**Hand-over note: driverless floor scrubber-dryer**

I spent yesterday with a firm that sells and hires out cleaning machines to hospitals, schools and shops. Night staff are hard to find, so they want a floor scrubber-dryer that drives itself and leaves the floor dry in one pass. They would take 1,500 a year. Their own fitters do the repairs; the daily care falls to cleaners without tools.

What they need:

- A scrubbed path of at least 450 mm, at up to 0.9 m/s.
- 30 litres of clean water per filling.
- It must pass doors 800 mm wide, turn round in a 1,400 mm corridor, and stand no taller than 1,100 mm.
- It must clean up and down 1:12 ramps.
- Empty, no more than 170 kg, for their vans' ramps.
- Somebody will step on the squeegee while it is raised: 400 N must do no harm.
- Near people it creeps at 0.3 m/s. If it touches someone then, it must stop before its rigid body reaches them.
- The emergency stop must still work after any single fault (ISO 13849-1, category 3).
- 24 V, like the rest of their fleet, with about 1,400 W of load. One hour of ordinary cleaning per charge, then recharged within three hours, by itself or by cable.
- With a flat battery, one person must be able to push it out of the way.
- Brushes, squeegee blades and dirt traps must be changed or rinsed by hand.

It works indoors on wet floors with detergent, and trolleys will bump into it.

They resell at a price that leaves us a factory cost of about €6,500. The navigation equipment will eat a good part of that, so the rest has to be made without expensive tooling wherever that is possible.

**Design reasoning**

**What the corridor and the ramp ask**

A tally of the pieces gives about 153 kg empty, so I design for 185 kg with the tank full. On a 1:12 ramp the slope takes 185 × 9.81 × 0.083 = 151 N. Rolling at 2 % takes another 36 N. Brushes and blades drag on top of that. The other hard cases are the foot on the squeegee, the touch at 0.3 m/s and the turn in 1,400 mm.

**Turning on the spot**

Two driven wheels share one axle near the middle, with a castor in front. The furthest point is the bumper's front corner, about 604 mm from the centre, so the machine turns within 1,210 mm. With the axle 200 mm further back, that corner would sweep 1,600 mm.

The same limit settles the brushes. One 495 mm disc would lengthen the nose by 250 mm and the circle to about 1,700 mm. Two 245 mm discs side by side, 250 mm apart and turning against each other, cover 495 mm. The price is a 5 mm strip between them that only splayed bristles reach.

**Brushes that follow the floor**

The brush deck is 4 mm stainless sheet on four parallel links, so it stays level as it moves. A screw actuator lifts it 40 mm. Its lower pin rides in a slot with 26 mm of float, so at work the deck rests on the floor and follows the foot and crest of a ramp.

A spring adds 90 N to the deck's 16 kg, which puts about 25 kg on the bristles. Raised, the spring pushes with 146 N, so the actuator needs about 300 N of its 500 N. At a friction of 0.35 and a mean radius of 105 mm, each brush takes 4.5 N m. Its motor gives 4.8 N m, only 7 % more, and the friction is a guess. The motor's current has to be measured at work; if it's too high, the spring must be softer.

**A squeegee that will be stood on**

The rear blade spans 614 mm against 495 mm of brush, and the bar swings 30° each way so that it still catches the water in turns. A fixed bar would be simpler but would leave a wet crescent. The bar also rolls 3° with the floor.

The foot decides the steel. At the bar's end, 400 N acts 325 mm from the upright swing post: 130 N m, or 166 MPa in its 20 mm diameter. Stainless 304 yields at 205 MPa. A foot on the middle bends the 16 mm journal of the roll spindle with 128 MPa. The lift actuator then holds 400 × 369/180 = 820 N plus about 100 N of weight, and it locks up to 1,500 N.

The beam is moulded in PP. The blades are die-cut natural rubber, held by steel straps and wing nuts.

**Water on the centreline**

Two tanks side by side would move about 130 N from one wheel to the other as the water changes tanks. So I nest them. The clean tank is an L, low with a tower in front, and holds 32 litres (0.076 m² × 0.426 m). The recovery tank sits on it, behind the tower.

The blower pulls 0.15 bar, which puts about 2.3 kN on the recovery tank's roof. It gets 8 mm walls and two tie tubes from roof to floor. A ball float shuts the air before water reaches the blower.

Both tanks are rotation-moulded in HDPE. Blow moulds would give a shorter cycle, but at 1,500 a year and this cost aim the cheaper mould wins.

**Drives on a wet track**

Each wheel is 200 mm in diameter with a 200 W gearmotor: 16 N m, so 160 N at the tyre and 320 N for both. After slope and rolling, about 130 N remains for brushes and blades. At 95 rpm the machine does 1.0 m/s.

The wheel hangs outside its bearings, so the motor shouldn't carry it. Two 6204 bearings stand side by side in a turned aluminium housing. With about 610 N on the wheel the outer one sees 610 × 40.5/14 = 1,770 N, far below its static rating. The axle is stainless, and a lip seal keeps the water out of the bearings.

**Twenty-eight millimetres to stop**

A foam edge on the body would be cheaper, but it gives no defined travel. Bumper, side skirts and cliff sensors therefore ride on one sprung steel carrier with 28 mm of stroke. The switches open within 4 mm, and the wired stop takes 10 ms, or 3 mm. Braking with 320 N at the tyres and 80 N from the springs stops 170 kg in 19 mm. That makes 26 mm, and the bumper leads the front cover by 29.5 mm.

With the bumper pressed in and the squeegee at full swing, the skirts end 12 mm ahead of the wall roller. Skirts 20 mm longer would meet it after 20 mm of the stroke.

Lidar, cameras and sonars must slow the machine first. At 1 m/s it carries eleven times the energy.

**Metal without press tools, covers with moulds**

The chassis is S235 sheet, 3 to 5 mm thick, laser-cut, bent and powder-coated. Tabs in slots locate the plates for welding, so the fixtures stay simple. The upper frame is screwed on, so tanks and electronics go in from open sides. The sheet-metal parts of brush deck and squeegee, down in the spray, are stainless 304.

The covers are PC-ABS, 3.5 mm thick. Thermoforming has cheaper tools, but bosses and ribs would have to be added and every window trimmed. Here I accept moulds. Flat windows and light diffusers are cut from acrylic sheet and need none.

**Supply and wiring**

The loads add up to 58.5 A, so the mains are 25 mm² behind a 70 A fuse. The battery is lithium iron phosphate, 60 Ah and 16 kg. Lead with the same usable charge would weigh some 60 kg and take the machine past 170 kg.

The stop chain has two channels, each through its own contact of the stop button. Either one takes the torque off the wheels. Looms pass 32 mm grommets with their plugs on. The deck's cables hang in slack loops, and the suction hose is 590 mm long so that it follows the squeegee.

**Building it and opening it**

Castor, squeegee arm, drives and brush deck go on the welded chassis first. Bumper, battery and blower follow, then side frames, electronics, front cover, shelf, tanks and the other covers. Brushes, skirts and squeegee bar come last.

The front and side covers pull off rubber-held pegs. The skirts lift off, and the brushes then pull off their magnets. Two star knobs free the squeegee. The dirt basket and the float come out through the recovery tank's manhole. The battery slides out sideways.

**Check against the brief**

- Path: 495 mm, met, but for the 5 mm strip. If that leaves a streak, the discs must be staggered to overlap. A dry floor in one pass and knocks from trolleys: to be tested.
- Speed: 1.0 m/s, met.
- Clean water: 32 litres, met. The recovery tank shuts at about 25 litres. Before that, at its level sensor's signal, the controller shuts the water off, and the squeegee dries up before the machine stops, or a slippery floor would stay behind. The sensor sits 300 mm behind the float, where the water stands 25 mm lower down a ramp. So it is 40 mm below the shut-off level; at 15 mm the float would shut first. On a level floor the water therefore stops at about 19 litres, and the tank needs draining once before the clean water is used up. I have to ask the buyer whether that will do; if not, it must take 13 litres more.
- Door: 654 mm wide, 678 mm with the squeegee swung out, met. Turning: 1,210 mm, met. Height: 1,000 mm, met.
- Ramps: enough torque only if brushes and blades drag less than 130 N, which has to be measured. The drive wheels also run on the wet track. Grip is to be tested.
- Mass: the budget was 140 kg and the tally says 153 kg. Under 170 kg; to be weighed.
- Foot on the squeegee: 166 MPa at the post by hand sums. Under a foot at its end, the bar's 4 mm plate would yield by itself and needs the beam and straps below it. Their share has to be worked out, and the plate flanged if it's too small; to be tested.
- Touch at 0.3 m/s: 26 mm at 170 kg, but 28 mm at 185 kg, which is the whole stroke. Rubber buffers also stiffen the last 6 mm. To be tested at the front; missed at the sides and rear, which have no such stroke: the skirts press ribbon switches, but hardly give. Down a ramp the slope takes 151 of the 400 N, so it needs 7 + 33 = 40 mm: missed too. The bumper needs 50 mm before its buffers, which widens the turn to about 1,260 mm, and a test on a wet ramp, where the tyres may not hold 320 N. With the squeegee at full swing the skirts would meet the wall roller after 28 + 12 = 40 mm, so for that stroke they must end about 30 mm further forward still. The sides, and the squeegee bar that stands out behind the covers, need soft switching edges, their travel worked out for turns and reversing.
- Emergency stop: two channels; timing and category not yet proven.
- Load: 58.5 A × 24 V = 1,404 W, met as "about 1,400 W".
- Running time: about 1.5 hours at an estimated 1,000 W, to be tested. With every load at its rating it is barely an hour.
- Charging: 60 Ah at 30 A takes two hours plus the taper, by dock or cable. To be tested; station and charger aren't in the model yet.
- Pushing by hand: a keyed knob lifts both brakes; the force is to be tested. If the deck is down, the brushes add 25 × 9.81 × 0.35 = 86 N, and the floor under them keeps them from being pulled off. With the deck up it would roll away on a ramp, as 151 N beats 36 N: missed there. The release must be a lever at the handle that shuts the brakes when let go. The way of its cables down to the motors, and its contacts in the stop chain, have to be worked out.
- Care without tools: met for brushes, blades and dirt traps. The blade bolts have square necks, in square holes of the front strap; round ones could turn with their wing nuts.
- Wet floors with detergent: not shown. Detergent can crack PC and PC-ABS, so the covers need a soak test, and the painted chassis a spray test.
- Repairs by their fitters: the units are screwed on; access is to be tried.
- Volume: the processes suit 1,500 a year.
- Cost: not costed; parts and cover moulds must be priced against the €6,500. Sheet metal without press tools, rotation-moulded tanks and cut windows serve it.

One more weak spot: the raised squeegee bends its suction hose tightly. It needs its upper elbow turned to the side; a longer hose would only bend more tightly.

The model that follows doesn't have the longer bumper stroke, the soft edges, the lever at the handle, the turned elbow or the station and charger yet. All of them come before its release.

design.py (build123d, millimetres) builds the pieces and their assembly, and ends with product, the parts list, where each made piece names the folder of its shop programs. Its other words: bodies: what moves as one, the first standing still; joins: how the copies of a body hold; joints: a tree, each at 0 in the pose drawn; flexible: thin and springy; stops: copies that meet at the end of a range; loops: pins that close a linkage; rolls: how it runs on the floor; springs: their two ends; cables: drawn only; order: each copy with the way it comes from, and how far; show: about six seconds of the product at work; along: threaded on before the wire is fixed; bends: pressed aside as the other moves; carries: the load of its use; yearly: how many are made in a year; spec: the ratings, loads, sizes and flows of such a product; drives: what moves each axis; tools: tool points with their payload; harnesses: wires and cables with their ends, holds and runs, cut to length. Part 1 of 6:

FILE: design.py
"""Driverless floor scrubber-dryer. The front is toward -y; the origin lies on the floor between the drive wheels."""
import math
from functools import cache

from build123d import *


SIDES = (-1, 1)

# Skin. A row is: height, half width, front, rear, radius of the front in plan.
HEM, KNEE, BELT, HEIGHT = 172, 270, 811, 1000
BODY_ROWS = [(160, 277, -540, 218, 375), (KNEE, 308, -553, 232, 430), (830, 257, -502, 232, 430)]
HEAD_ROWS = [(790, 263, -507, 233, 430), (1010, 226, -499, 222, 430)]
SIDE_R, WIDEST_Y, FRONT_CORNER, KNEE_R = 8000, -190, 28, 110
REAR_R, REAR_CORNER = 3000, 55
WALL, GAP, DRAFT = 3.5, 1.5, 1
SEAM_Y = -25
FRONT_SEAM = [(254, 150), (292, KNEE), (267, 419), (281, 439), (259, 586), (221, 789), (247, 812)]
TRIM = [(158, 810), (199, 778), (232, 593), (258, 587), (220, 789), (244, 810)]
TRIM_SEAT = [(138, 824), (198, 777), (231, 592), (300, 576), (300, 824)]
TRIM_T, TAPE = 2, 0.1
REAR_BAND_Z = 783
BROW, BROW_AT, BROW_LEAN = [(-42, -52), (42, -52), (80, 62), (-80, 62)], (0, -514, 765), 6
CORNER_PANE, CORNER_SINK = [(88, 195), (209, 197), (241, 250), (99, 254)], 4
CORNER_FIELD, FIELD_SINK = [(81, 185), (248, 185), (277, 271), (120, 280), (93, 273)], 1.5
HATCH = [(-60, 160), (60, 160), (75, 267), (-75, 267)]
PANE, SLIM_PANE, PANE_T, PANE_LAP, LENS_D = (76, 22), (80, 22), 2, 3, 10
LONG_LIGHT, SHORT_LIGHT, LIGHT_W = ((131, 735), (60, 413)), ((54, 359), (101, 296)), 10
SONAR_X, SONAR_Z, SONAR_PITCH, SONAR_D = 146, 305, 25, 17
SIDE_SONAR_Y, SIDE_SONAR_Z = -290, 302
GILL = [(-40, 186), (-40, 198), (-128, 236), (-160, 236)]
VENT_Y, VENT_L, VENT_W, VENT_ZS = 80, 115, 8, (266, 279, 292)
LID_ROWS = [(-530, 190, 875, 253, 851), (-15, 199, 1002, 231, 973)]  # y, crest x and z, shoulder x and z
CAP_ROWS = [(-40, 198, HEIGHT, 231, 971), (260, 198, HEIGHT, 231, 971)]
LID_EDGE = [(-560, 844), (-416, 844), (40, 910)]
LID_NOTCH = [(-139, 838), (139, 838), (110, 862), (-110, 862)]
LID_LAP, LID_STEP = 19, 6.5
WELL_X, WELL_Y = 198, (-385, -62)
CONSOLE_Y, CONSOLE_SLOPE = 62, 48
BUMPER_PLAN = [(-166, -582), (166, -582), (327, -419), (327, -300), (-327, -300), (-327, -419)]
BUMPER_Z, BUMPER_BEVEL, BUMPER_END = (38, 96, 122), 22, -402
BUMPER_GAP = [(78, -470), (92, -424), (273, -424), (273, -380)]
SKIRT_END, SKIRT_RISE, SKIRT_IN = -10, 36, 276  # at full stroke the skirts still clear the wall rollers
INSERT, INSERT_Y = (54, 26), -522
BUMPER_SCREWS = [(56, -522), (101, -486)]
LIP_Z, LIP_T = (28, 52), 3
BOSS_D, BOSS_PILOT = 8.5, 3.3  # for 4.2 thread-forming screws
FRONT_PEGS = [(195, -466, 345), (195, -430, 740)]  # where the covers' pegs enter the frame
SIDE_PEGS = [(271, -350, 235), (271, -180, 235), (230, -340, 775), (230, -70, 775)]
PEG_D, PEG_HOLE, PEG_STAND = 8, 12, 4.5
BUMPER_BOSSES = [(195, -490), (284, -413)]  # they stand on the carrier
SKIRT_PEGS, SKIRT_RIB_YS = [(289, -300), (289, -122)], (-390, -362, -255, -148, -132)
REAR_SCREWS = [(160, 300), (160, 740)]

# Chassis and frame
PLATE_T, FRAME_T, LUG_T, LIGHT_T = 5, 3, 4, 2
FLOOR_Z = 210  # top of the main plate
UNDER_Z = FLOOR_Z - PLATE_T
RAIL_X, CHEEK_X, FRAME_X = 268, 192, 230
MAIN_PLATE = [(100, -518), (205, -470), (RAIL_X, -412), (RAIL_X, 140), (215, 198)]
CHEEK = [(-160, UNDER_Z), (-160, 170), (-70, 125), (-54, 46), (54, 46), (62, 150), (132, 185), (132, UNDER_Z)]
CROSS_Y, CROSS_LOW, CROSS_WINDOW = 48, 28, [(56, 38), (120, 100), (120, UNDER_Z)]
TAB_L, TAB_H, TAB_PLAY = 16, 4, 0.2  # tabs in slots locate the welded plates
CHEEK_TABS, CROSS_TABS, NOSE_TABS, RAIL_TABS, POST_TAB, GALLOWS_TAB = (-120, 110), (-170, 170), (-120, 120), (-330, -210), -346, 44
NOSE_Z, NOSE_X, NOSE_WALL_Y, NOSE_TIP_Y = 100, 212, -376, -493
CASTOR_Y, LIDAR_Y = -440, -455
LIDAR_SCREWS = [(32, LIDAR_Y - 14), (32, LIDAR_Y + 30)]
CLIFF_SPOTS, CLIFF_TURNS, CLIFF_PITCH = [(-244, -453), (0, -540), (244, -453)], (-44, 0, 44), 34
BULKHEAD_Y, BACK_Y, FRAME_TOP, BACK_TOP, SHELF_Z = -388, 187, 812, 804, 420  # outer faces
FLANGE, SHELF_Y = 30, (-380, 76)
FOOT_SCREWS = [(245, y) for y in (-320, -175, 75, 120)]
BATTERY_DOOR, FUSE_WINDOW, PUMP_WINDOW = (-145, 50, 390), (82, 152, 250, 380), (-287, -190, 245, 388)
FUSE_LID_WINDOW = (72, 156, 226, 278)  # the foot of the fuse window: the lid and the fuses are drawn straight out through it
TANK_WINDOWS = [(-345, -165, 530, 735), (-90, 90, 530, 735)]  # the web below them bridges the battery's door
BULKHEAD_SCREWS = [(BULKHEAD_Y - 17, z) for z in (250, 520, 780)]
SHELF_SCREWS = [(y, SHELF_Z + 17) for y in (-350, -150, 50)]
BACK_SCREWS = [(BACK_Y - 20, z) for z in (260, 700)]
BAND_SCREWS = [(x, y) for y in (-350, -95) for x in (-182, 182)]
CONSOLE_SCREWS = [(178, -38), (178, -2)]
CONSOLE_WALL_Y, CONSOLE_HALF, CONSOLE_L = 22, 190, 195
SCREEN_CUT, SCREEN_AT, STOP_AT, START_AT, SOUNDER_AT = (170, 108), (0, 95), (142, 100), (-142, 100), (-142, 136)
HANDLE_FEET, CAP_SCREWS = [(-150, 174), (150, 174)], [(-150, 35), (150, 35)]
STAY_HALF, STAY_SCREWS = 168, [(-150, 792), (150, 792)]
HINGE_X, HINGE_Y, HINGE_Z, HINGE_ARM, HINGE_BASE_T = 130, 2, 988, (24, 8), 10
LID_BOSSES = [(HINGE_X, -48, 975), (HINGE_X, -148, 950)]
HINGE_SCREWS = [(HINGE_X + dx, HINGE_Z - 26) for dx in (-18, 18)]
LID_SENSOR_AT, LID_SENSOR_GAP = (-HINGE_X, 946), 1  # half of the sensor's range on aluminium
HATCH_TAB_Y, HATCH_MAGNETS, MAGNET = -509, [(-44, 240), (44, 240)], (10, 3)
CAMERA, CAMERA_PITCH, HOODED_DEPTH = (80, 24, 25), 45, 43
UPPER_CAMERA_Y, FLOOR_CAMERA_TILT = -478, 35
REAR_CAMERA_AT, REAR_CAMERA_TILT = (-125, 612), 30
LOWER_BRACKET_SCREWS, UPPER_BRACKET_SCREWS = [(46, -491)], [(52, 774)]
CORNER_SENSOR_AT, CORNER_SENSOR_TURN = (150, -478), 22
SERVICE_BAY = [(-58, 370), (58, 370), (58, 454), (-58, 454)]
ISOLATOR_Z, ISOLATOR_PITCH, RELEASE_Z, RELEASE_PITCH, RELEASE_BODY, RELEASE_KNOB_D = 412, 66, 300, 76, (60, 44, 30), 40
RELEASE_PLUG_AT = (22, 0)
# The machine docks nose first, under its lidar and cameras: the station's two fingers enter the slot over the bumper and press up on the contacts.
DOCK_AT, DOCK_PITCH, DOCK_H = (90, -488), 60, 28
CHARGE_Z, CHARGE_PITCH, CHARGE_BODY = 240, 56, (44, 24)  # the socket for a cable charger, behind the hatch

# Bumper and skirts ride on one sprung steel carrier
# Lidar, cameras and sonars slow the machine to 0.3 m/s near anything. The switches open within 4 of travel, the wired quick stop takes 10 ms or 3 more,
# and 320 N at the tyres with the springs' 80 stop 170 kg in 19: 26 in all. The stroke ends before the front cover, which the bumper leads by 29.5, can touch a wall.
BUMPER_TRAVEL, BUMPER_GUIDES, GUIDE_BUSH, SLIDE_WASHER = 28, [(155, -452), (289, -225)], (5, 8, 9, 13, 2), (8.2, 20, 1.5)
NOSE_SLOTS, RAIL_SLOT = (8.8, 10), 12.5  # the nose's left slot guides; the others float, those of the rails by what bends and welds stray
SKIRT_SWITCH, SKIRT_SWITCH_AT, SKIRT_GLAND, SKIRT_GLAND_HOLE, SKIRT_GLAND_Y = (270, 12, 4), (-260, 93), (6, 8), 6.5, -380
FENDER_Z = NOSE_Z + PLATE_T + SLIDE_WASHER[2]
FENDER_TOP = FENDER_Z + LUG_T
FENDER_CLEAR = FENDER_TOP + 3.5
FENDER_INSET, FENDER_END, FENDER_LOW, FENDER_LEG_LOW, BRUSH_GAP = 15, -104, 66, 48, (-353, -155, 30, 86)
FENDER_INSIDE = [(277, FENDER_END), (277, -375), (235, -428), (182, -440), (140, -440), (90, -476), (50, -506), (38, -526)]
BUMPER_SPRING_AT, BUMPER_BUFFER = (105, 80), (15, 24)
BUMPER_SPRING = dict(wire=1.6, outer=21, active_coils=8, free_length=95, fitted_length=70)  # 24 N at rest, 52 N at full travel
SWITCH_BODY, SWITCH_HOLES, LEVER_TIP = (27.8, 15.9, 10.3), [(-11.1, -5.15), (11.1, 5.15)], (14, -13)  # V3 size
SWITCH_FROM_GUIDE = (12, -16.5)

# Drive; along the axle, sizes count outward from the cheek's face
WHEEL_D, WHEEL_W, WHEEL_AT = 200, 50, 23
HOUSING_D, HOUSING_FLANGE, HOUSING_FLANGE_T, HOUSING_L, PILOT_D, PILOT_L, DRIVE_PCD = 60, 96, 8, 40, 54, 2.5, 78
BEARING_BORE, BEARING_D, BEARING_W, BEARING_AT = 20, 47, 14, 0.5  # ISO 15, 6204
BEARING_FIT = 0.01  # k6 on the axle, M7 in the housing; circlips hold both rings
COLLAR_D, COLLAR_AT, HUB_AT, AXLE_END = 25, BEARING_AT + 2 * BEARING_W, 41, 68
SEAL_AT, SEAL_W, SEAL_LEAD = 33, 7, 3  # DIN 3760; a cone leads the collar into the lip
STUB_D, STUB = 18, (-38, -3)
WHEEL_KEY, WHEEL_KEY_DEPTH, WHEEL_KEY_ATS = (6, 6, 20), 3.5, (-22, 54.5)  # DIN 6885

# Brush deck
BRUSH_X, BRUSH_Y, BRUSH_D, BRISTLE_L, BRUSH_TOP = 125, -220, 245, 22, 36
DECK_Z, DECK_R, SKIRT_T, CLAMP_T, CLAMP_W = 61, 136, 3, 2, 14
DECK_TOP = DECK_Z + LUG_T
BRUSH_PCD, BRUSH_SHAFT_D, BRUSH_SHAFT_Z = 88, 15, (34, 59)
BRUSH_KEY, BRUSH_KEY_DEPTH = (5, 5, 16), 3  # DIN 6885
HUB_D, HUB_SPIGOT, HUB_Z, HUB_PCD, DRIVE_PIN, PIN_FIT = 68, 38, (22, 46), 53, (6, 16), 0.03
NOZZLE_R, GUTTER, FEED_HOLE, FEED_PCD = 72, (62, 77, 84, 9), 10, 160  # gutter: inner radius, lip, undercut, depth
BRISTLE_WEAR = 12  # then the splash skirt meets the floor, and the brushes are changed
LINK_RUN, LINK_DROP, LINK_W, LINK_T, LINK_Y, LINK_ZS = 147, 30, 24, 8, -357, (134, 174)
PIVOT_D, PIVOT_L, BUSH_D = 10, 10.2, 12  # ISO 7379 shoulder screw in a flanged bush
LUG_X, LUG_H, LUG_FLOAT, CLEVIS_D, CLEVIS_L = 10.8, 38, 26, 6, 30  # the float takes the foot and the crest of a 1:12 ramp
DECK_TRAVEL = (-LUG_FLOAT / 2 - BRISTLE_WEAR, 40)  # the pin still reaches mid-slot with the brushes worn out
ACTUATOR_DEAD, DECK_STROKE, SQUEEGEE_STROKE, DECK_OUT, SQUEEGEE_OUT = 105, 75, 50, 45, 30  # shut, an actuator measures its dead length and its stroke from pin to pin
DECK_PIN = (BRUSH_Y, DECK_TOP + LUG_H)
DECK_SPRING = dict(wire=3.5, outer=49, active_coils=10, free_length=205, fitted_length=UNDER_Z - DECK_TOP)  # 90 N: with the deck's weight, 25 kg on the floor
DECK_SPRING_AT, SPRING_SEAT = (0, -310), (40, 2, 15)

# Squeegee
BEAM_CENTRE, BEAM_R, BEAM_W, BEAM_ANGLE, BEAM_Z = (0, -185), 510, 34, 36.5, (24, 58)
FRONT_BLADE_T, REAR_BLADE_T, STRAP_T, STRAP_Z = 3, 4, 1.5, (28, 54)
BLADE_BOLTS, BLADE_BOLT_Z = (-32, -19.2, -6.4, 6.4, 19.2, 32), 41
BLADE_NECK, NECK_FIT = (5.4, 3.5), 0.2  # square, so that the bolts don't turn with their wing nuts
BLADE_NOTCHES, NOTCH = range(-30, 31, 6), (5, 8)
BEAM_SCREWS = (-28, -12, 12, 28)
BEAM_END_WALL, BEAM_DRAFT = 0.45, 0.6  # degrees
ROLLER_ANGLE, ROLLER_D, ROLLER_H = 34, 70, 20  # at every swing the roller meets a wall before the blades, straps and wing nuts
STRAP_ANGLE, BLADE_FLARE, BLADE_TIP = 35, 7, 5  # the rear blade's ends slant, longest at the floor
KNOB_AT, GUIDE_WHEEL_AT, GUIDE_WHEEL_D, GUIDE_STEM = (58, 262), (112, 240), 40, (-11, 16)
FLAP_T, FLAP_SCREWS = 3, [(-6, 50), (6, 50)]
BLADE_FLEX = 3  # the blades bend over until the guide wheels carry the bar
SPIGOT_D, SPIGOT_WALL, SPIGOT_L = 40, 2, 40
ARM_PIVOT, ARM_X, ARM_Z, ARM_Y = (-62, 165), 45, (142, 177), (-76, 136)
ARM_PLAY, CARRIER_T = 0.5, 6
SWING_Y, SWING_RANGE, SWING_D, STOP_PIN_R, STOP_PIN_D, STOP_PIN_L = 70, 30, 20, 50, 16, 20
SWING_HUB, SWING_FOOT, SWING_SPIGOT, SWING_BUSH = (36, 78), 56, 32, (23, 16.5, 30, 1.5)
ROLL_Z, ROLL_RANGE, ROD_END_YS = 105, 3, (190, 236)
ROLL_STOP_Y, ROLL_STOP_FEET, ROLL_STOP_EYE, ROLL_STOP_ARCH = 168, (56, 70), 20, 10
SPINDLE_D, SPINDLE_ROOT, SPINDLE_SEAT, SPINDLE_FILLET, BALL_W = 16, 22, 4.5, 0.5, 21  # for ISO 12240-4 rod ends M16
SQUEEGEE_TRAVEL = (-1.8, 28)  # at the actuator: from the guide wheels on the floor to the blades 60 above it, and their tips 42
SQUEEGEE_PIN = (118, ARM_Z[0] + LUG_T + LUG_H)
CARRIER_Z = BEAM_Z[1] + LUG_T

# Tanks and plumbing
TANK_X, TANK_WALL, RECOVERY_WALL, TANK_R, NECK_TOP = 218, 5, 8, 12, 830
STEP_Z, SUMP_Y, SUMP_Z, FLOOR_R = 552, 0, 535, 300  # the floor falls to the drain
TOWER_TOP, RECOVERY_TOP, CLEAN_FRONT, CLEAN_REAR, RECOVERY_REAR = 795, 785, -376, 72, 175
TOWER_Y, CHANNEL = -258, (-168, -88, 58)  # the standpipe rises in the channel, outside the water
CLEAN_TANK = [(CLEAN_FRONT, SHELF_Z), (CLEAN_REAR, SHELF_Z), (CLEAN_REAR, SUMP_Z), (SUMP_Y, SUMP_Z), (TOWER_Y, STEP_Z), (TOWER_Y, TOWER_TOP), (CLEAN_FRONT, TOWER_TOP)]
RECOVERY_PLAN = [(-TANK_X, TOWER_Y + 3), (TANK_X, TOWER_Y + 3), (TANK_X, RECOVERY_REAR), (CHANNEL[1], RECOVERY_REAR), CHANNEL[1:], CHANNEL[::2], (CHANNEL[0], RECOVERY_REAR), (-TANK_X, RECOVERY_REAR)]
TIE_TUBES, TIE_WAIST, TIE_Z, TIE_DRAFT = [(-64, -22), (90, -22)], 44, 660, 4  # they prop roof and floor against the vacuum
FILL_D, FILL_BORE, FILL_AT = 72, 50, (0, -317)
MANHOLE_D, MANHOLE_BORE, MANHOLE_RUN, MANHOLE_AT, BASKET_NOTCH = 160, 112, 164, (0, -151), 8
NECK_SEAL, NECK_SEAL_T, NECK_GRIP, GASKET_T = (348, 312), 2, 1.8, 3
PIPE_D, PIPE_WALL, TANK_SEAL_D, CUFF_BORE = 40, 2, 48, 38
SLEEVE_FLANGE, SLEEVE_L = (68, 6), 50
SUCTION_PORT, PORT_D, PORT_SEAL_D, SEAL_LIP = (0, 735), 16, 22, 2.5
DRAIN_AT, DRAIN_D, DRAIN_Z, SPOUT_END = (170, 120), 32, 494, 252
VALVE_WAY, VALVE_WAY_DROP, SHIELD_LAP, SHIELD_T, SHIELD_GRIP = (92, 54), 19, 8, 3, 1  # the rear cover comes off over the shut valve, with the tank full
DRAIN_HOSE, DRAIN_CLIP_AT, CLEAN_HOSE_D, CLEAN_CLIP_AT, CLIP_LIFT = (31, 25), (92, 660), 12, (66, 296), 6.5
AIR_Z, ELBOW_REACH, FLOAT_SPIGOT, FLOAT_GRIP = 745, 22, 47, 18
STANDPIPE_Z, INLET_PIPE_Y = (490, AIR_Z - ELBOW_REACH), (-93, 262)
FLOAT_D, SEAT_D, SEAT_DROP, CAGE_DROP = 44, 30, 22, 120
OUTLET_AT, OUTLET_D, OUTLET_FLANGE, OUTLET_THREAD = (150, -263), 28, (40, 7), (21, 1.814)  # G1/2
CLEAN_LEVEL_AT, DIRTY_LEVEL_AT = (-30, 456), (-55, 667)  # the dirty water's sensor trips before the float shuts, even down a ramp
SIDE_PADS, FRONT_PAD, REAR_PAD = [(-300, 758), (-128, 490), (-128, 700), (120, 680)], (60, 620), (192, 590)
BLOWER_AT, BLOWER_FEET_D, BLOWER_TOP, BUFFER = (-128, 110), 116, 405, 20
EXHAUST_AT, EXHAUST_D, EXHAUST_Z = (-195, 161), 36, (195, 295)
MUFFLER, MUFFLER_WALL, BAFFLE_FOOT = (110, 56, 48), 8, 22  # 25 l/s leave its 136 cm2 of foam sideways at under 2 m/s
MUFFLER_AT = (EXHAUST_AT[0] + (MUFFLER[0] - MUFFLER[1]) / 2, EXHAUST_AT[1])
BAFFLE_HALF = MUFFLER[0] / 2 + 2 * LIGHT_T
PUMP_Y, PUMP_SCREWS, VALVE_Y, VALVE_SCREW_X, WATER_FOOT = -215, (78, 60), -335, 26, 5.5

# Electrics
BATTERY, BATTERY_Y, STRAP_XS, FOAM_PAD = (380, 165, 170), -47, (-150, 150), (15, 25, 4)
MAIN_FUSE_AT, CONTACTOR_AT, FUSE_BOX_AT, DIODE_AT = (113, 427), (76, 99), (183, 114), (132, -408)
WHEEL_DRIVER_AT, BRUSH_DRIVER_AT, DRIVER = (0, 295), (0, 375), (150, 64, 32)
BOARD_AT, BOARD, BOARD_T, BOARD_LIFT = (0, 520), (200, 130), 1.6, 10
BOARD_HOLES = [(x, y) for x in (-94, 0, 94) for y in (-59, 59)]
COMPUTER_AT, COMPUTER = (0, 670), (150, 100, 44)
GROMMET_HOLE, GROMMET_BORE = 38, 32  # every loom passes with its plug on
WHEEL_GROMMET, BRUSH_GROMMET, SIDE_GROMMET, BAY_GROMMET = (50, 236), (150, 370), (174, 285), (-112, 326)
PLATE_GROMMETS, NOSE_GROMMET = [(-52, -156), (52, -156), (66, -412)], (66, -418)
PLATE_TIES, CROSS_TIES = [(50, -325), (50, -235)], [(112, 50), (-20, 50), (-108, 50)]
NOSE_TRUNK_TIE, NOSE_CROSS_TIE, NOSE_TIE = (60, -464), (-58, -408), (108, -420)
SIDE_TIES, RISER_TIE, BRUSH_TIE, FLANK_TIE = [(y, 404) for y in (-270, -130, 10)], (-338, 335), (-300, 345), (-370, 262)
CORNER_TIE, REAR_TIE = (-360, 404), (-205, 760)
TOP_TIES, CONSOLE_TIES = [(208, y) for y in (-320, -190, -60)], [(x, 845) for x in (155, 20, -90)]
FACE_TIES = [(0, 470), (-128, 372), (128, 372)]
LANES, LANE_TIE_ZS = (120, 150, 178, 206), [(290, 360, 440), (520, 600), (400, 480, 560), (300, 430, 620, 700, 780)]

# Bought castor
CASTOR_D = 75  # wheel diameter
CASTOR_W = 30  # tread width
CASTOR_H = 100  # total height, floor to plate top
CASTOR_PL = 77  # plate length
CASTOR_PW = 67  # plate width
CASTOR_PT = 2.5  # plate thickness
CASTOR_HX = 61.5  # bolt holes apart, along the plate's length
CASTOR_HY = 51.5  # bolt holes apart, along its width
CASTOR_HOLE = 8.2  # bolt hole
CASTOR_OFF = 30  # axle behind the swivel axis
CASTOR_HUB = 32  # hub length, between the fork's legs
CASTOR_AXLE = 8  # axle bolt
CASTOR_T = 2.5  # fork sheet thickness
CASTOR_RACE = 50  # diameter of the swivel bearing
CASTOR_RH = 9  # height of the swivel bearing

# Bought stop button
STOP_D = 22  # threaded body in the hole
STOP_COLLAR = 29.5  # collar diameter
STOP_COLLAR_H = 11  # collar height
STOP_HEAD = 40  # mushroom head diameter
STOP_HEAD_H = 19  # head height
STOP_RISE = 39  # head's top above the panel, without a key
STOP_TRAVEL = 5  # travel to the latch
STOP_KEY_D = 0  # lock barrel in the head, 0 for twist release
STOP_PANEL = 2  # panel thickness that it is drawn for
STOP_MAX_PANEL = 5  # thickest panel
STOP_NUT = 29  # fixing ring diameter
STOP_NUT_H = 6  # fixing ring height
STOP_DEEP = 47  # depth behind the panel's front, without solder tabs
STOP_BLOCK_W = 10  # width of one contact block
STOP_BLOCK_L = 38  # length of the contact blocks
STOP_BLOCKS = 2  # contact blocks side by side
STOP_SCREW = 5.5  # head of a terminal screw, turned from behind (0: solder tabs)
STOP_TERM_W = 0  # solder tab's width (0: screw terminals)
STOP_TERM_T = 0  # solder tab's thickness
STOP_TERM_L = 0  # solder tab's length


# Planes and features that all pieces share. A feature works on the part that is being built.
CUT, KEEP = Mode.SUBTRACT, Mode.INTERSECT
STAND = (Align.CENTER, Align.CENTER, Align.MIN)


def level(z):
    """Sketch in (x, y); the normal points up."""
    return Plane.XY.offset(z)


def facing(y):
    """Sketch in (x, z); the normal points forward."""
    return Plane.XZ.offset(-y)


def beside(x):
    """Sketch in (y, z); the normal points to +x."""
    return Plane.YZ.offset(x)


def tan(angle):
    return math.tan(math.radians(angle))


def polar(r, angle, at=(0, 0)):
    return at[0] + r * math.cos(math.radians(angle)), at[1] + r * math.sin(math.radians(angle))


def circle_of(d, count, start=0, at=(0, 0)):
    return [polar(d / 2, start + 360 * k / count, at) for k in range(count)]


def span(u0, u1, v0, v1):
    return [(u0, v0), (u1, v0), (u1, v1), (u0, v1)]


def around(width, height, at=(0, 0)):
    return span(at[0] - width / 2, at[0] + width / 2, at[1] - height / 2, at[1] + height / 2)


def paired(points):
    """Each point on the left and on the right."""
    return [(s * p[0], *p[1:]) for p in points for s in SIDES]


def whole(half):
    """A symmetric outline from its right half."""
    return [*half, *((-u, v) for u, v in reversed(half))]


def handed(points, side):
    return [(side * u, v) for u, v in points]


def grown(points, by):
    """The polygon, anticlockwise, with every side moved outward."""
    if sum(a[0] * b[1] - b[0] * a[1] for a, b in zip(points, [*points[1:], points[0]])) < 0:
        points = points[::-1]
    corners = [Vector(*p) for p in points]
    normals = [(b - a).normalized().cross(Vector(0, 0, 1)) for a, b in zip(corners, [*corners[1:], corners[0]])]
    return [tuple(p + (n + m) * (by / (1 + n.dot(m))))[:2] for p, n, m in zip(corners, [normals[-1], *normals], normals)]


def outline(plane, points, r=0, grow=0):
    with BuildSketch(plane) as sketch:
        Polygon(*grown(points, grow), align=None)
        if r:
            fillet(sketch.vertices(), r + grow)
    return sketch.sketch


def oblong(plane, length, width, spots=((0, 0),), turn=0):
    with BuildSketch(plane) as sketch:
        with Locations(*spots):
            SlotOverall(length, width, rotation=turn) if length > width else Circle(width / 2)
    return sketch.sketch


def pad(plane, points, depth, r=0, grow=0, draft=0, mode=Mode.ADD):
    """A polygon with round corners, extruded; with draft it narrows on its way."""
    if draft:
        loft([outline(plane, points, r, grow), outline(plane.offset(depth), points, r, grow - abs(depth) * tan(draft))], ruled=True, mode=mode)
    else:
        extrude(outline(plane, points, r, grow), amount=depth, dir=plane.z_dir, mode=mode)


def block(xs, ys, zs, r=0, mode=Mode.ADD):
    pad(level(zs[0]), span(*xs, *ys), zs[1] - zs[0], r, mode=mode)


def rounds(plane, d, depth, spots=((0, 0),), draft=0, mode=Mode.ADD):
    """Cylinders that stand on the plane; with draft they narrow on their way."""
    way = plane.z_dir * math.copysign(1, depth)
    with Locations(*[Plane(plane.from_local_coords(spot), plane.x_dir, way) for spot in spots]):
        if draft:
            Cone(d / 2, d / 2 - abs(depth) * tan(draft), abs(depth), align=STAND, mode=mode)
        else:
            Cylinder(d / 2, abs(depth), align=STAND, mode=mode)


def holes(plane, d, depth, spots=((0, 0),), draft=0):
    rounds(plane, d, depth, spots, draft, CUT)


def slots(plane, length, width, depth, spots=((0, 0),), turn=0, mode=CUT):
    extrude(oblong(plane, length, width, spots, turn), amount=depth, dir=plane.z_dir, mode=mode)


def turned(profile, mode=Mode.ADD):
    """(radius, z) corners, revolved about z."""
    revolve(outline(Plane.XZ, profile), Axis.Z, mode=mode)


def rib(a, b, way, height=10, root=1.8):
    """A drafted rib from a to b, standing along way."""
    a, b, way = Vector(a), Vector(b), Vector(way)
    along = (b - a).normalized()
    across = along.cross(way).normalized()
    ends = [(a, b, root / 2), (a + (way + along) * height, b + (way - along) * height, root / 2 - height * tan(DRAFT))]
    loft([Face(Wire.make_polygon([p - across * t, q - across * t, q + across * t, p + across * t])) for p, q, t in ends], ruled=True)


def prism(plane, points, depth, r=0, grow=0, draft=0):
    """A pad as a solid of its own, to cut or clip with."""
    with BuildPart() as tool:
        pad(plane, points, depth, r, grow, draft)
    return tool.part


def bosses(tips, way, form, d=BOSS_D, pilot=BOSS_PILOT, reach=60):
    """Screw bosses from their tips along way, as far as the wall of form(inset)."""
    planes = [Plane(tip, z_dir=way) for tip in tips]
    add([Solid.make_cone(d / 2, d / 2 + reach * tan(0.6), reach, p) & form(WALL / 2) for p in planes])
    add([Solid.make_cone(pilot / 2, pilot / 2 - reach * tan(0.5), reach, p) & form(WALL + 0.5) for p in planes], mode=CUT)


def other_hand(part):
    with BuildPart() as twin:
        mirror(part, Plane.YZ)
    return twin.part


def fold(plane, path, t, depth):
    """Sheet bent along a path, which is its right-hand face; the inside radius is one thickness."""
    points = [Vector(*p) for p in path]
    lefts = [Vector(0, 0, 1).cross((b - a).normalized()) for a, b in zip(points, points[1:])]
    twins = [p + (n + m) * (t / (1 + n.dot(m))) for p, n, m in zip(points, [lefts[0], *lefts], [*lefts, lefts[-1]])]
    with BuildSketch(plane) as section:
        Polygon(*points, *reversed(twins), align=None)
        for p, q, n, m in zip(points[1:], twins[1:], lefts, lefts[1:]):
            outer, inner = (p, q) if n.cross(m).Z > 0 else (q, p)
            fillet(section.vertices().sort_by_distance(outer)[0], 2 * t)
            fillet(section.vertices().sort_by_distance(inner)[0], t)
    extrude(section.sketch, amount=depth, dir=plane.z_dir)


def flange(plane, corner, back, leg, t, depth):
    """A square flange on a sheet that ends two thicknesses short of the outer corner; back points along that sheet."""
    path = [(corner[0] + back[0] * (2 * t + 1), corner[1] + back[1] * (2 * t + 1)), corner, (corner[0] + leg[0], corner[1] + leg[1])]
    fold(plane, path if back[1] * leg[0] - back[0] * leg[1] > 0 else path[::-1], t, depth)


def tie_bridges(plane, spots, t, along=0):
    """Two slots with a bar between them, for a cable tie."""
    width = abs(t) + 0.5
    slots(plane, width + 4, width, t, [polar(s * (width / 2 + 3), along + 90, spot) for spot in spots for s in SIDES], along)


def tabs(plane, spots, z, way, t):
    """Tabs on an upright plate's edge at z, pointing up or down."""
    for u in spots:
        pad(plane, span(u - TAB_L / 2, u + TAB_L / 2, z, z + way * TAB_H), t)


def hexagon(plane, flats, depth, mode=Mode.ADD):
    pad(plane, circle_of(flats / math.cos(math.pi / 6), 6), depth, mode=mode)


def row(pitch, at=(0, 0), turn=0):
    """Two spots, a pitch apart."""
    return [polar(s * pitch / 2, turn, at) for s in SIDES]


# The skin. Each form is a solid; with an inset it is the same form so much further in.
def plan(row, inset):
    z, half, front, rear, front_r = row
    with BuildSketch(level(z)) as sketch:
        with Locations((0, front + front_r)):
            Circle(front_r - inset)
            Rectangle(2 * front_r, 2 * front_r, align=(Align.CENTER, Align.MIN))
        for s in SIDES:
            with Locations(Location((s * (half - SIDE_R), WIDEST_Y), 90)):
                Circle(SIDE_R - inset, mode=KEEP)
        with Locations((0, rear - REAR_R)):
            Circle(REAR_R - inset, mode=KEEP)
        fillet(sketch.vertices().sort_by(Axis.Y)[:2], FRONT_CORNER - inset)
        fillet(sketch.vertices().sort_by(Axis.Y)[-2:], REAR_CORNER - inset)
    return sketch.sketch


def row_at(z):
    a, b = BODY_ROWS[:2] if z < KNEE else BODY_ROWS[1:]
    return [u + (v - u) * (z - a[0]) / (b[0] - a[0]) for u, v in zip(a, b)]


def on_front(x, z, inset=0):
    _, _, front, _, r = row_at(z)
    return Vector(x, front + r - math.sqrt((r - inset) ** 2 - x * x), z)


def on_side(y, z, inset=0):
    return Vector(row_at(z)[1] - inset - (y - WIDEST_Y) ** 2 / (2 * SIDE_R), y, z)


def on_rear(x, z, inset=0):
    return Vector(x, row_at(z)[3] - inset - x * x / (2 * REAR_R), z)


def seat(a, b, depth):
    """A flat seat under the front's surface, lying from a to b, both (x, z)."""
    p, q = on_front(*a, depth), on_front(*b, depth)
    x, _, z = (p + q) / 2
    out = (on_front(x + 1, z) - on_front(x - 1, z)).cross(on_front(x, z + 1) - on_front(x, z - 1))
    along = (q - p).normalized()
    return Plane((p + q) / 2, along, out - along * out.dot(along))


def leaning(at, angle):
    """A plane that looks forward and up by the angle."""
    return Plane(at, (1, 0, 0), (0, -1, tan(angle)))


BROW_FACE = leaning(BROW_AT, BROW_LEAN)
PANE_SEATS = [leaning(BROW_FACE.from_local_coords((0, 19, -4)), BROW_LEAN), *(seat((-1, z), (1, z), 4.5) for z in (358, 311))]
SLIM_SEAT = leaning((0, -509, 723), -FLOOR_CAMERA_TILT)  # it looks down over a scoop, at the floor from 300 before the bumper
LONG_SEATS, SHORT_SEATS = ([seat(*handed(ends, s), 2.2) for s in SIDES] for ends in (LONG_LIGHT, SHORT_LIGHT))
LONG_L, SHORT_L = (round(math.dist(*ends)) + 4 for ends in (LONG_LIGHT, SHORT_LIGHT))
SONAR_FACES = [seat((s * SONAR_X - 1, SONAR_Z), (s * SONAR_X + 1, SONAR_Z), -4) for s in SIDES]
SIDE_SONAR_X = round(on_side(SIDE_SONAR_Y, SIDE_SONAR_Z).X) + 3
GLAZING = [(PANE_SEATS[0], *PANE, 22, 0), (SLIM_SEAT, *SLIM_PANE, 26, 10),  # seat, length, width, and how its recess flares and falls
           *((p, *size, 3, 0) for seats, size in ((PANE_SEATS[1:], PANE), (LONG_SEATS, (LONG_L, LIGHT_W)), (SHORT_SEATS, (SHORT_L, LIGHT_W))) for p in seats)]
CONSOLE = Plane((0, CONSOLE_Y, HEIGHT), (1, 0, 0), (0, tan(CONSOLE_SLOPE), 1))  # sketch in (x, way down the slope)


@cache
def hull(inset):
    with BuildPart() as form:
        loft([plan(row, inset) for row in BODY_ROWS], ruled=True)
        fillet([e for e in form.edges() if abs(e.center().Z - KNEE) < 1], KNEE_R - inset)
    return form.part


@cache
def front_form(inset):
    with BuildPart() as form:
        add(hull(inset))
        pad(BROW_FACE.offset(-inset), BROW, -16, 6, -inset / 2, draft=-40)  # raised panel round the upper cameras
        for face in SONAR_FACES:
            loft([oblong(face.offset(-inset), 52 - inset, 27 - inset), oblong(face.offset(-inset - 10), 68 - inset, 43 - inset)], ruled=True)
        for s in SIDES:
            add(prism(facing(-330), handed(TRIM_SEAT, s), 200, grow=inset - 2, draft=-DRAFT) - hull(inset + TRIM_T + TAPE), mode=CUT)
            add(prism(facing(-400), handed(CORNER_FIELD, s), 170, 8, inset, draft=-DRAFT) - hull(inset + FIELD_SINK), mode=CUT)
            add(prism(facing(-440), handed(CORNER_PANE, s), 130, 10, inset + 5, draft=-3) - hull(inset + CORNER_SINK), mode=CUT)
        for floor, length, width, flare, fall in GLAZING:
            room = 2 * inset + 1.2
            loft([oblong(floor.offset(-inset), length + room, width + room), Pos(0, -20, -fall) * oblong(floor.offset(-inset), length + room + flare, width + room + flare)], ruled=True, mode=CUT)
    return form.part


def make_front_cover():
    with BuildPart() as cover:
        add(front_form(0) & prism(facing(-300), whole(FRONT_SEAM), 300))
        block((-350, 350), (-600, -290), (HEM, BELT), mode=KEEP)
        add(front_form(WALL), mode=CUT)
        pad(facing(-500), HATCH, 80, 4, mode=CUT)
        for floor, length, width, *_ in GLAZING:
            lap = min(2 * PANE_LAP, width - 6)
            extrude(oblong(floor, length - lap, width - lap), amount=6, dir=(0, 1, 0), both=True, mode=CUT)
        for face in SONAR_FACES:
            extrude(oblong(face.offset(-WALL / 2), 0, SONAR_D + 1.6, paired([(SONAR_PITCH / 2, 0)])), amount=4, dir=(0, 1, 0), both=True, mode=CUT)
        for s in SIDES:
            pad(facing(-440), handed(CORNER_PANE, s), 130, 10, -6, mode=CUT)
        bosses([(x, y - PEG_STAND, z) for x, y, z in paired(FRONT_PEGS)], (0, -1, 0), hull)
        for x, low, high in paired([(25, 400, 680), (168, 350, 715)]):
            rib(on_front(x, low, 2), on_front(x, high, 2), (0, 1, 0))
    return cover.part


def skin_patch(points, r, grow, depth, thickness):
    """The part of the front within an outline, so deep under the skin."""
    return (hull(depth) & prism(facing(-330), points, 250, r, grow)) - hull(depth + thickness)


def make_hatch():
    with BuildPart() as hatch:
        add(skin_patch(HATCH, 4, -1, 0, WALL))
        block((-90, 90), (-600, -500), (HEM, BELT), mode=KEEP)
        tips = [(x, HATCH_TAB_Y, z) for x, z in HATCH_MAGNETS]
        bosses(tips, (0, -1, 0), hull, MAGNET[0] + 3.5, MAGNET[0] - 1.5)
        holes(facing(HATCH_TAB_Y), MAGNET[0] + 0.1, MAGNET[1], HATCH_MAGNETS)
    return hatch.part


@cache
def make_right_trim():
    with BuildPart() as trim:
        add(skin_patch(TRIM, 1, 0, 0, TRIM_T))
    return trim.part


def make_left_trim():
    return other_hand(make_right_trim())


@cache
def make_right_corner_window():
    with BuildPart() as pane:
        add(skin_patch(CORNER_PANE, 10, 0, CORNER_SINK - PANE_T - TAPE, PANE_T))
    return pane.part


def make_left_corner_window():
    return other_hand(make_right_corner_window())


def flat_pane(length, width):
    with BuildPart() as pane:
        extrude(oblong(Plane.XY, length, width), amount=PANE_T)
    return pane.part


def make_camera_window():
    return flat_pane(*PANE)


def make_lens_window():
    with BuildPart() as pane:
        add(flat_pane(*PANE))
        holes(Plane.XY, LENS_D + 0.1, PANE_T)
    return pane.part


def make_lens_cover():
    return flat_pane(LENS_D, LENS_D)


def make_slim_window():
    return flat_pane(*SLIM_PANE)


def make_long_diffuser():
    return flat_pane(LONG_L, LIGHT_W)


def make_short_diffuser():
    return flat_pane(SHORT_L, LIGHT_W)


@cache
def side_form(inset):
    with BuildPart() as form:
        add(hull(inset))
        rounds(beside(SIDE_SONAR_X - inset), 30 - inset, -9, [(SIDE_SONAR_Y, SIDE_SONAR_Z)], draft=-40)
        add(prism(beside(265), GILL, 50, 2, inset, draft=-2) - hull(inset + CORNER_SINK), mode=CUT)
    return form.part


def front_share():
    """All that lies between the two front seams."""
    return prism(facing(-300), whole([(FRONT_SEAM[0][0], 100), *FRONT_SEAM, (FRONT_SEAM[-1][0], 900)]), 300, grow=GAP + 1)


@cache
def make_right_side_cover():
    with BuildPart() as cover:
        add(side_form(0))
        block((200, 350), (-500, SEAM_Y - GAP / 2), (HEM, BELT), mode=KEEP)
        add(side_form(WALL), mode=CUT)
        add(front_share(), mode=CUT)
        holes(beside(SIDE_SONAR_X), SONAR_D + 0.4, -WALL, [(SIDE_SONAR_Y, SIDE_SONAR_Z)])
        bosses([(x + PEG_STAND, y, z) for x, y, z in SIDE_PEGS], (1, 0, 0), hull)
        for y in (-370, -255, -135, -45):
            rib(on_side(y, 320, 2), on_side(y, 795, 2), (-1, 0, 0))
    return cover.part


def make_left_side_cover():
    return other_hand(make_right_side_cover())


def rear_share(low, high):
    """All behind the side seam between two heights, with draft toward the rear."""
    y, fall = SEAM_Y + GAP / 2, 300 * tan(0.6)
    return prism(beside(-350), [(y, low), (y + 300, low + fall), (y + 300, high - fall), (y, high)], 700)


@cache
def rear_form(inset):
    floor = facing(BACK_Y + WALL - inset)
    with BuildPart() as form:
        add(hull(inset))
        z, fall = REAR_BAND_Z - 0.5 - inset, 350 * tan(0.6)
        add(prism(beside(-350), [(-50, z), (300, z - fall), (300, 850), (-50, 850)], 700) - hull(inset + TRIM_T + TAPE), mode=CUT)
        pad(floor, SERVICE_BAY, -70, 15, inset, draft=-10, mode=CUT)
        holes(floor, 18 + 2 * inset, -70, paired(REAR_SCREWS), draft=-3)
    return form.part


def make_rear_cover():
    with BuildPart() as cover:
        add(rear_form(0) & rear_share(HEM, BELT))
        add(rear_form(WALL), mode=CUT)
        slots(beside(-350), VENT_L, VENT_W, 700, [(VENT_Y, z) for z in VENT_ZS])
        pad(facing(BACK_Y - 1), SERVICE_BAY, -5, 15, -6, mode=CUT)
        holes(facing(BACK_Y - 1), 5.5, -5, paired(REAR_SCREWS))
        holes(facing(BACK_Y), 52, -70, [SUCTION_PORT])
        slots(facing(BACK_Y), *VALVE_WAY, -70, [(DRAIN_AT[0], DRAIN_Z - VALVE_WAY_DROP)], 90)
        holes(facing(BACK_Y), 5.5, -70, [DRAIN_CLIP_AT])
        holes(facing(BACK_Y), RELEASE_KNOB_D + 4, -70, [(0, RELEASE_Z)])
        slots(facing(BACK_Y), CAMERA[0] + 10, CAMERA[1] + 10, -70, [(REAR_CAMERA_AT[0], REAR_CAMERA_AT[1] + 12)])
        for x in (-60, 60):
            rib(on_rear(x, 470, 2), on_rear(x, 765, 2), (0, -1, 0))
    return cover.part


def make_rear_band():
    with BuildPart() as band:
        add(hull(0) & rear_share(REAR_BAND_Z, BELT))
        add(hull(TRIM_T), mode=CUT)
    return band.part


@cache
def head(inset):
    with BuildPart() as form:
        loft([plan(row, inset) for row in HEAD_ROWS], ruled=True)
    return form.part


def roof(rows, inset):
    """A flat crest between two bevels."""
    with BuildPart() as form:
        for y, crest_x, crest_z, x, z in rows:
            eave = (x + 40, z - 40 * (crest_z - z) / (x - crest_x))
            with BuildSketch(facing(y)) as section:
                Polygon(*grown(whole([(eave[0], 700), eave, (crest_x, crest_z)]), -inset), align=None)
                fillet(section.vertices().sort_by(Axis.Y)[-2:], 25 - inset)
        loft(ruled=True)
    return form.part


def eaves(part, inset):
    """The edges where the upright walls meet the roof."""
    walls = head(inset).shell()
    low = HEAD_ROWS[0][0] + 1
    return [e for e in part.edges() if min(v.Z for v in e.vertices()) > low and walls.distance_to(e @ 0.5) < 0.01]


def under_lid(lift):
    return prism(beside(-300), [(LID_EDGE[0][0], 700), *((y, z + lift) for y, z in LID_EDGE), (LID_EDGE[-1][0], 700)], 600)


@cache
def lid_form(inset):
    with BuildPart() as form:
        add(head(inset) & roof(LID_ROWS, inset))
        fillet(eaves(form.part, inset), 7 - inset)
    return form.part


def lid_crest(y):
    (y0, _, z0, *_), (y1, _, z1, *_) = LID_ROWS
    return z0 + (z1 - z0) * (y - y0) / (y1 - y0)


def make_lid():
    with BuildPart() as lid:
        add(lid_form(0))
        block((-300, 300), (-560, SEAM_Y - 1), (800, 1020), mode=KEEP)
        add(lid_form(WALL), mode=CUT)
        add(under_lid(GAP), mode=CUT)
        pad(facing(-470), LID_NOTCH, 60, 3, mode=CUT)  # for the fingers
        bosses(paired(LID_BOSSES), (0, 0, 1), lid_form)
        for x in (-90, 0, 90):
            rib(*((x, y, lid_crest(y) - 2) for y in (-470, -45)), (0, 0, -1))
    return lid.part


@cache
def band_form(inset):
    with BuildPart() as form:
        add(head(inset) & under_lid(-inset))
        add(head(inset + LID_STEP) & under_lid(LID_LAP - inset))  # the rim that the lid shuts over
        pad(level(FRAME_TOP + WALL - inset), span(-WELL_X, WELL_X, *WELL_Y), 130, 20, inset, draft=-2, mode=CUT)
    return form.part


def make_band():
    with BuildPart() as band:
        add(band_form(0))
        pad(beside(-300), [(-560, FRAME_TOP), (SEAM_Y - 0.5, FRAME_TOP), (SEAM_Y - 2, 950), (-560, 950)], 600, mode=KEEP)
        add(band_form(WALL), mode=CUT)
        holes(level(FRAME_TOP), FILL_D + 16, WALL, [FILL_AT])
        extrude(manhole(FRAME_TOP, MANHOLE_D + 10, MANHOLE_AT), amount=WALL, mode=CUT)
        holes(level(FRAME_TOP), 5.5, WALL, BAND_SCREWS)
    return band.part


@cache
def cap_form(inset):
    with BuildPart() as top:
        add(roof(CAP_ROWS, inset))
        split(bisect_by=CONSOLE.offset(-inset), keep=Keep.BOTTOM)
        fillet([e for e in top.faces().sort_by(Axis(CONSOLE.origin, CONSOLE.z_dir))[-1].edges() if e.center().Z > 960], 14 - inset)
    with BuildPart() as form:
        add(head(inset) & top.part)
        fillet(eaves(form.part, inset), 7 - inset)
    return form.part


def cap_share():
    return prism(beside(-300), span(SEAM_Y + GAP / 2, 400, FRAME_TOP, 1200), 600)


def make_rear_cap():
    with BuildPart() as cap:
        add(cap_form(0) & cap_share())
        add(cap_form(WALL), mode=CUT)
        pad(CONSOLE, around(*SCREEN_CUT, SCREEN_AT), -WALL, 3, mode=CUT)
        holes(CONSOLE, 22.3, -WALL, [STOP_AT, START_AT, SOUNDER_AT])  # IEC 60947-5-1 panel holes
        holes(CONSOLE, 9, -WALL, HANDLE_FEET)
        holes(CONSOLE, 5.5, -WALL, CAP_SCREWS)
    return cap.part


@cache
def bumper_form(inset):
    low, shoulder, top = BUMPER_Z
    with BuildPart() as form:
        loft([outline(level(z), grown(BUMPER_PLAN, -inset - step), 14 - inset)
              for z, step in ((low - 20, -0.5), (shoulder - inset * 0.4, 1.5), (top - inset, BUMPER_BEVEL - inset * 0.5))], ruled=True)
        fillet([e for e in form.edges() if e.bounding_box().size.Z < 0.1 and e.center().Z > low], 8 - inset)
        pad(level(top - PANE_T - inset), around(*INSERT, (0, INSERT_Y)), 6, 3, inset + 0.3, draft=-2, mode=CUT)
        holes(level(FENDER_TOP + WALL - inset), 8.2 + 1.4 * inset, 15, paired(BUMPER_SCREWS), draft=-DRAFT)
    return form.part


FENDER_X = BUMPER_PLAN[2][0] - FENDER_INSET
FENDER_EDGE = [*grown(BUMPER_PLAN, -FENDER_INSET)[1:3], (FENDER_X, FENDER_END)]

def fender_sides():
    """The carrier's five outer faces from left to right: a plane whose normal runs along the face and whose x points inward, and the length."""
    corners = [Vector(*p) for p in (*handed(FENDER_EDGE, -1)[::-1], *FENDER_EDGE)]
    return [(Plane(a, Vector(0, 0, 1).cross(b - a), b - a), (b - a).length) for a, b in zip(corners, corners[1:])]


def wall_rib(form, foot, outward, length):
    """An upright rib from its foot to the shell above and beside it."""
    add(prism(Plane(foot, outward, (0, 0, 1)), span(0, length, -0.6, 0.6), 110, draft=-0.55) & form(WALL / 2))


def make_bumper():
    low, _, top = BUMPER_Z
    with BuildPart() as bumper:
        add(bumper_form(0))
        pad(beside(-350), [(-600, low), (BUMPER_END, low), (BUMPER_END - 1, top + 5), (-600, top + 5)], 700, mode=KEEP)
        add(bumper_form(WALL), mode=CUT)
        pad(level(top), around(*INSERT, (0, INSERT_Y)), -8, 5, -PANE_LAP, mode=CUT)
        pad(level(top), whole(BUMPER_GAP), -8, 6, mode=CUT)
        holes(level(FENDER_TOP), 4.5, WALL, paired(BUMPER_SCREWS))
        bosses([(x, y, FENDER_TOP) for x, y in paired(BUMPER_BOSSES)], (0, 0, 1), bumper_form)
        for side, length in fender_sides()[1:4]:  # ribs lead a knock into the carrier
            for share in (0.1, 0.37, 0.63, 0.9):
                wall_rib(bumper_form, side.from_local_coords((-0.5, FENDER_LOW + 2, share * length)), -side.x_dir, FENDER_INSET)
    return bumper.part


def make_bumper_insert():
    with BuildPart() as insert:
        pad(Plane.XY, around(*INSERT), PANE_T, 3)
    return insert.part


def make_bumper_lip():
    with BuildPart() as lip:
        add(bumper_form(WALL + TAPE))
        block((-350, 350), (-600, BUMPER_END - 1), LIP_Z, mode=KEEP)
        add(bumper_form(WALL + LIP_T), mode=CUT)
    return lip.part


SKIRT_START = BUMPER_END + 1
SKIRT_X = BUMPER_PLAN[2][0]


@cache
def skirt_form(inset):
    low, shoulder, top = BUMPER_Z
    with BuildPart() as form:
        for y, rise in ((SKIRT_START - 10, -1), (SKIRT_END + 10, SKIRT_RISE)):
            with BuildSketch(facing(y)) as section:
                wall = [(SKIRT_X - (z - low) * tan(1.5), z) for z in (0, shoulder + rise)]
                Polygon(*grown([(200, 0), *wall, (SKIRT_X - BUMPER_BEVEL, top + rise), (200, top + rise)], -inset), align=None)
                fillet([v for v in section.vertices() if v.X > SKIRT_IN and v.Y > low], 12 - inset)
        loft(ruled=True)
        split(bisect_by=Plane((0, SKIRT_END - inset, low), z_dir=(0, 1, tan(1.5))), keep=Keep.BOTTOM)
        fillet([e for e in form.faces().sort_by(Axis.Y)[-1].edges() if e.center().X > 220 and e.center().Z > low], 8 - inset)
    return form.part


@cache
def make_right_skirt():
    with BuildPart() as skirt:
        add(skirt_form(0))
        pad(level(BUMPER_Z[0]), span(SKIRT_IN, 350, SKIRT_START, 50), 150, draft=0.6, mode=KEEP)
        add(skirt_form(WALL), mode=CUT)
        for y in SKIRT_RIB_YS:  # the skirt gives in its rubber grommets, and these ribs press the ribbon switch on the carrier
            wall_rib(skirt_form, (FENDER_X + SKIRT_SWITCH[2] + 0.6, y, LIP_Z[1] + 1), (1, 0, 0), FENDER_INSET)
        for x, y in SKIRT_PEGS:
            wall_rib(skirt_form, (x - 9, y, FENDER_TOP + PEG_STAND + 1), (1, 0, 0), SKIRT_X - x + 9)
        bosses([(x, y, FENDER_TOP + PEG_STAND) for x, y in SKIRT_PEGS], (0, 0, 1), skirt_form)  # the skirt lifts off by hand to reach the brushes
    return skirt.part


def make_left_skirt():
    return other_hand(make_right_skirt())


def make_skirt_lip():
    with BuildPart() as lip:
        pad(Plane.XY, around(SKIRT_END - SKIRT_START - 20, LIP_Z[1] - LIP_Z[0]), LIP_T, 1)
    return lip.part


# Welded chassis
AXLE_Z = WHEEL_D / 2
HANGER_X = ARM_X - LUG_T - 1 - ARM_PLAY
DRIVE_BOLTS = circle_of(DRIVE_PCD, 4, 45)
BLOWER_FEET = circle_of(BLOWER_FEET_D, 3, 90, BLOWER_AT)
STRAP_FOOT = 18
STRAP_SEATS = [*(((x, BATTERY_Y + s * BATTERY[1] / 2), 90 * s) for x in STRAP_XS for s in SIDES), *(((s * BATTERY[0] / 2, BATTERY_Y), 90 - 90 * s) for s in SIDES)]
STRAP_SCREWS = [polar(STRAP_FOOT, turn, at) for at, turn in STRAP_SEATS]
POWER_SCREWS = [*row(66, DIODE_AT), *row(66, CONTACTOR_AT, 90), *row(96, FUSE_BOX_AT, 90)]
FUSE_SCREWS, DOCK_SCREWS = row(66, MAIN_FUSE_AT), paired(row(DOCK_PITCH, DOCK_AT))
BAFFLE_SCREWS = row(2 * BAFFLE_HALF + BAFFLE_FOOT, (MUFFLER_AT[0], MUFFLER_AT[1] - 8))
CORNER_SCREWS = paired(row(CLIFF_PITCH, CORNER_SENSOR_AT, CORNER_SENSOR_TURN))
CLIFF_SCREWS = [spot for at, turn in zip(CLIFF_SPOTS, CLIFF_TURNS) for spot in row(CLIFF_PITCH, at, turn)]
SWITCH_SPOTS = [(x + SWITCH_FROM_GUIDE[0], y + SWITCH_FROM_GUIDE[1]) for x, y in paired(BUMPER_GUIDES[:1])]
SWITCH_SCREWS = [(x + u, y + v) for x, y in SWITCH_SPOTS for u, v in SWITCH_HOLES]
CASTOR_SCREWS = around(CASTOR_HY, CASTOR_HX, (0, CASTOR_Y))
UNIT_SCREWS = [spot for at in (WHEEL_DRIVER_AT, BRUSH_DRIVER_AT, COMPUTER_AT) for spot in row(DRIVER[0] + 16, at)]
WATER_SCREWS = [*around(*PUMP_SCREWS, (0, PUMP_Y)), *row(2 * VALVE_SCREW_X, (0, VALVE_Y))]
SERVICE_SCREWS = [*row(RELEASE_PITCH, (0, RELEASE_Z)), *row(ISOLATOR_PITCH, (0, ISOLATOR_Z))]
REAR_BRACKET_SCREWS = row(CAMERA_PITCH, (REAR_CAMERA_AT[0], REAR_CAMERA_AT[1] - 14))
DECK_HANGER = (DECK_PIN[0], DECK_PIN[1] + ACTUATOR_DEAD + DECK_STROKE + DECK_OUT)
SQUEEGEE_HANGER = (SQUEEGEE_PIN[0], SQUEEGEE_PIN[1] + ACTUATOR_DEAD + SQUEEGEE_STROKE + SQUEEGEE_OUT)


def make_main_plate():
    top, t = level(FLOOR_Z), -PLATE_T
    lengthwise = [*((CHEEK_X, y, PLATE_T) for y in (*CHEEK_TABS, POST_TAB)), (HANGER_X, ARM_PIVOT[0], PLATE_T),
                  (LUG_X + LUG_T, DECK_PIN[0] - GALLOWS_TAB, LUG_T), (LUG_X + LUG_T, SQUEEGEE_PIN[0] + GALLOWS_TAB, LUG_T)]
    mortises = [*(around(w, TAB_L, (s * (x - w / 2), y)) for x, y, w in lengthwise for s in SIDES),
                *(around(TAB_L, LUG_T, (x, s * (CROSS_Y + LUG_T / 2))) for x in CROSS_TABS for s in SIDES), *(around(TAB_L, PLATE_T, (x, NOSE_WALL_Y - PLATE_T / 2)) for x in NOSE_TABS)]
    with BuildPart() as plate:
        pad(top, whole(MAIN_PLATE), t, 10)
        for y in RAIL_TABS:
            pad(top, around(2 * (RAIL_X + FRAME_T) - 1, TAB_L, (0, y)), t)
        for mortise in mortises:
            pad(top, mortise, t, grow=TAB_PLAY / 2, mode=CUT)
        holes(top, EXHAUST_D + 4.4, t, [EXHAUST_AT])
        holes(top, 22, t, paired([DOCK_AT]))
        slots(top, 160, 106, t, paired([(BRUSH_X, BRUSH_Y - 28)]), 90)  # brush motors and their hoses
        pad(top, span(-26, 26, BRUSH_Y - 24, BRUSH_Y + 66), t, 12, mode=CUT)  # deck actuator
        pad(top, span(-47, 47, SQUEEGEE_PIN[0] - 54, SQUEEGEE_PIN[0] + 22), t, 5, mode=CUT)  # squeegee actuator
        holes(top, 34, t, [(0, LIDAR_Y)])
        holes(top, GROMMET_HOLE, t, PLATE_GROMMETS)
        holes(top, 5.5, t, paired(LIDAR_SCREWS))
        holes(top, 6.6, t, BLOWER_FEET)
        holes(top, 5, t, [*STRAP_SCREWS, *POWER_SCREWS, *DOCK_SCREWS, *BAFFLE_SCREWS, *paired(FOOT_SCREWS + LOWER_BRACKET_SCREWS)])
        holes(top, 4, t, CORNER_SCREWS)
        tie_bridges(top, paired(PLATE_TIES), t, 90)
        tie_bridges(top, CROSS_TIES, t)
    return plate.part


def make_cheek():
    with BuildPart() as cheek:
        pad(Plane.YZ, CHEEK, PLATE_T, 3)
        tabs(Plane.YZ, CHEEK_TABS, UNDER_Z, 1, PLATE_T)
        holes(Plane.YZ, PILOT_D + 0.3, PLATE_T, [(0, AXLE_Z)])
        holes(Plane.YZ, 9, PLATE_T, circle_of(DRIVE_PCD, 4, 45, (0, AXLE_Z)))
        holes(Plane.YZ, 12, PLATE_T, [ARM_PIVOT])  # the key reaches the squeegee arm's pivot here
    return cheek.part


def make_cross_member():
    """One before and one behind the drives; they brace the cheeks against a kerb."""
    x = CHEEK_X - PLATE_T
    with BuildPart() as member:
        pad(Plane.XZ, whole([(100, CROSS_LOW), (x, CHEEK[3][1]), (x, UNDER_Z - 8), (x - 8, UNDER_Z)]), LUG_T)
        pad(Plane.XZ, whole(CROSS_WINDOW), LUG_T, mode=CUT)
        tabs(Plane.XZ, CROSS_TABS, UNDER_Z, 1, LUG_T)
        holes(Plane.XZ, 14, LUG_T, [(at, UNDER_Z) for at in STRAP_XS])  # clears the battery straps' screws
    return member.part


def guide_slot(plane, at, width, overrun, t):
    """For a bush of the bumper; its ends are flat between round corners, so that they stop the bush without centring it."""
    pad(plane, around(width, BUMPER_TRAVEL + GUIDE_BUSH[1] + 2 * overrun, (at[0], at[1] + BUMPER_TRAVEL / 2)), t, GUIDE_BUSH[1] / 2 - 0.5, mode=CUT)
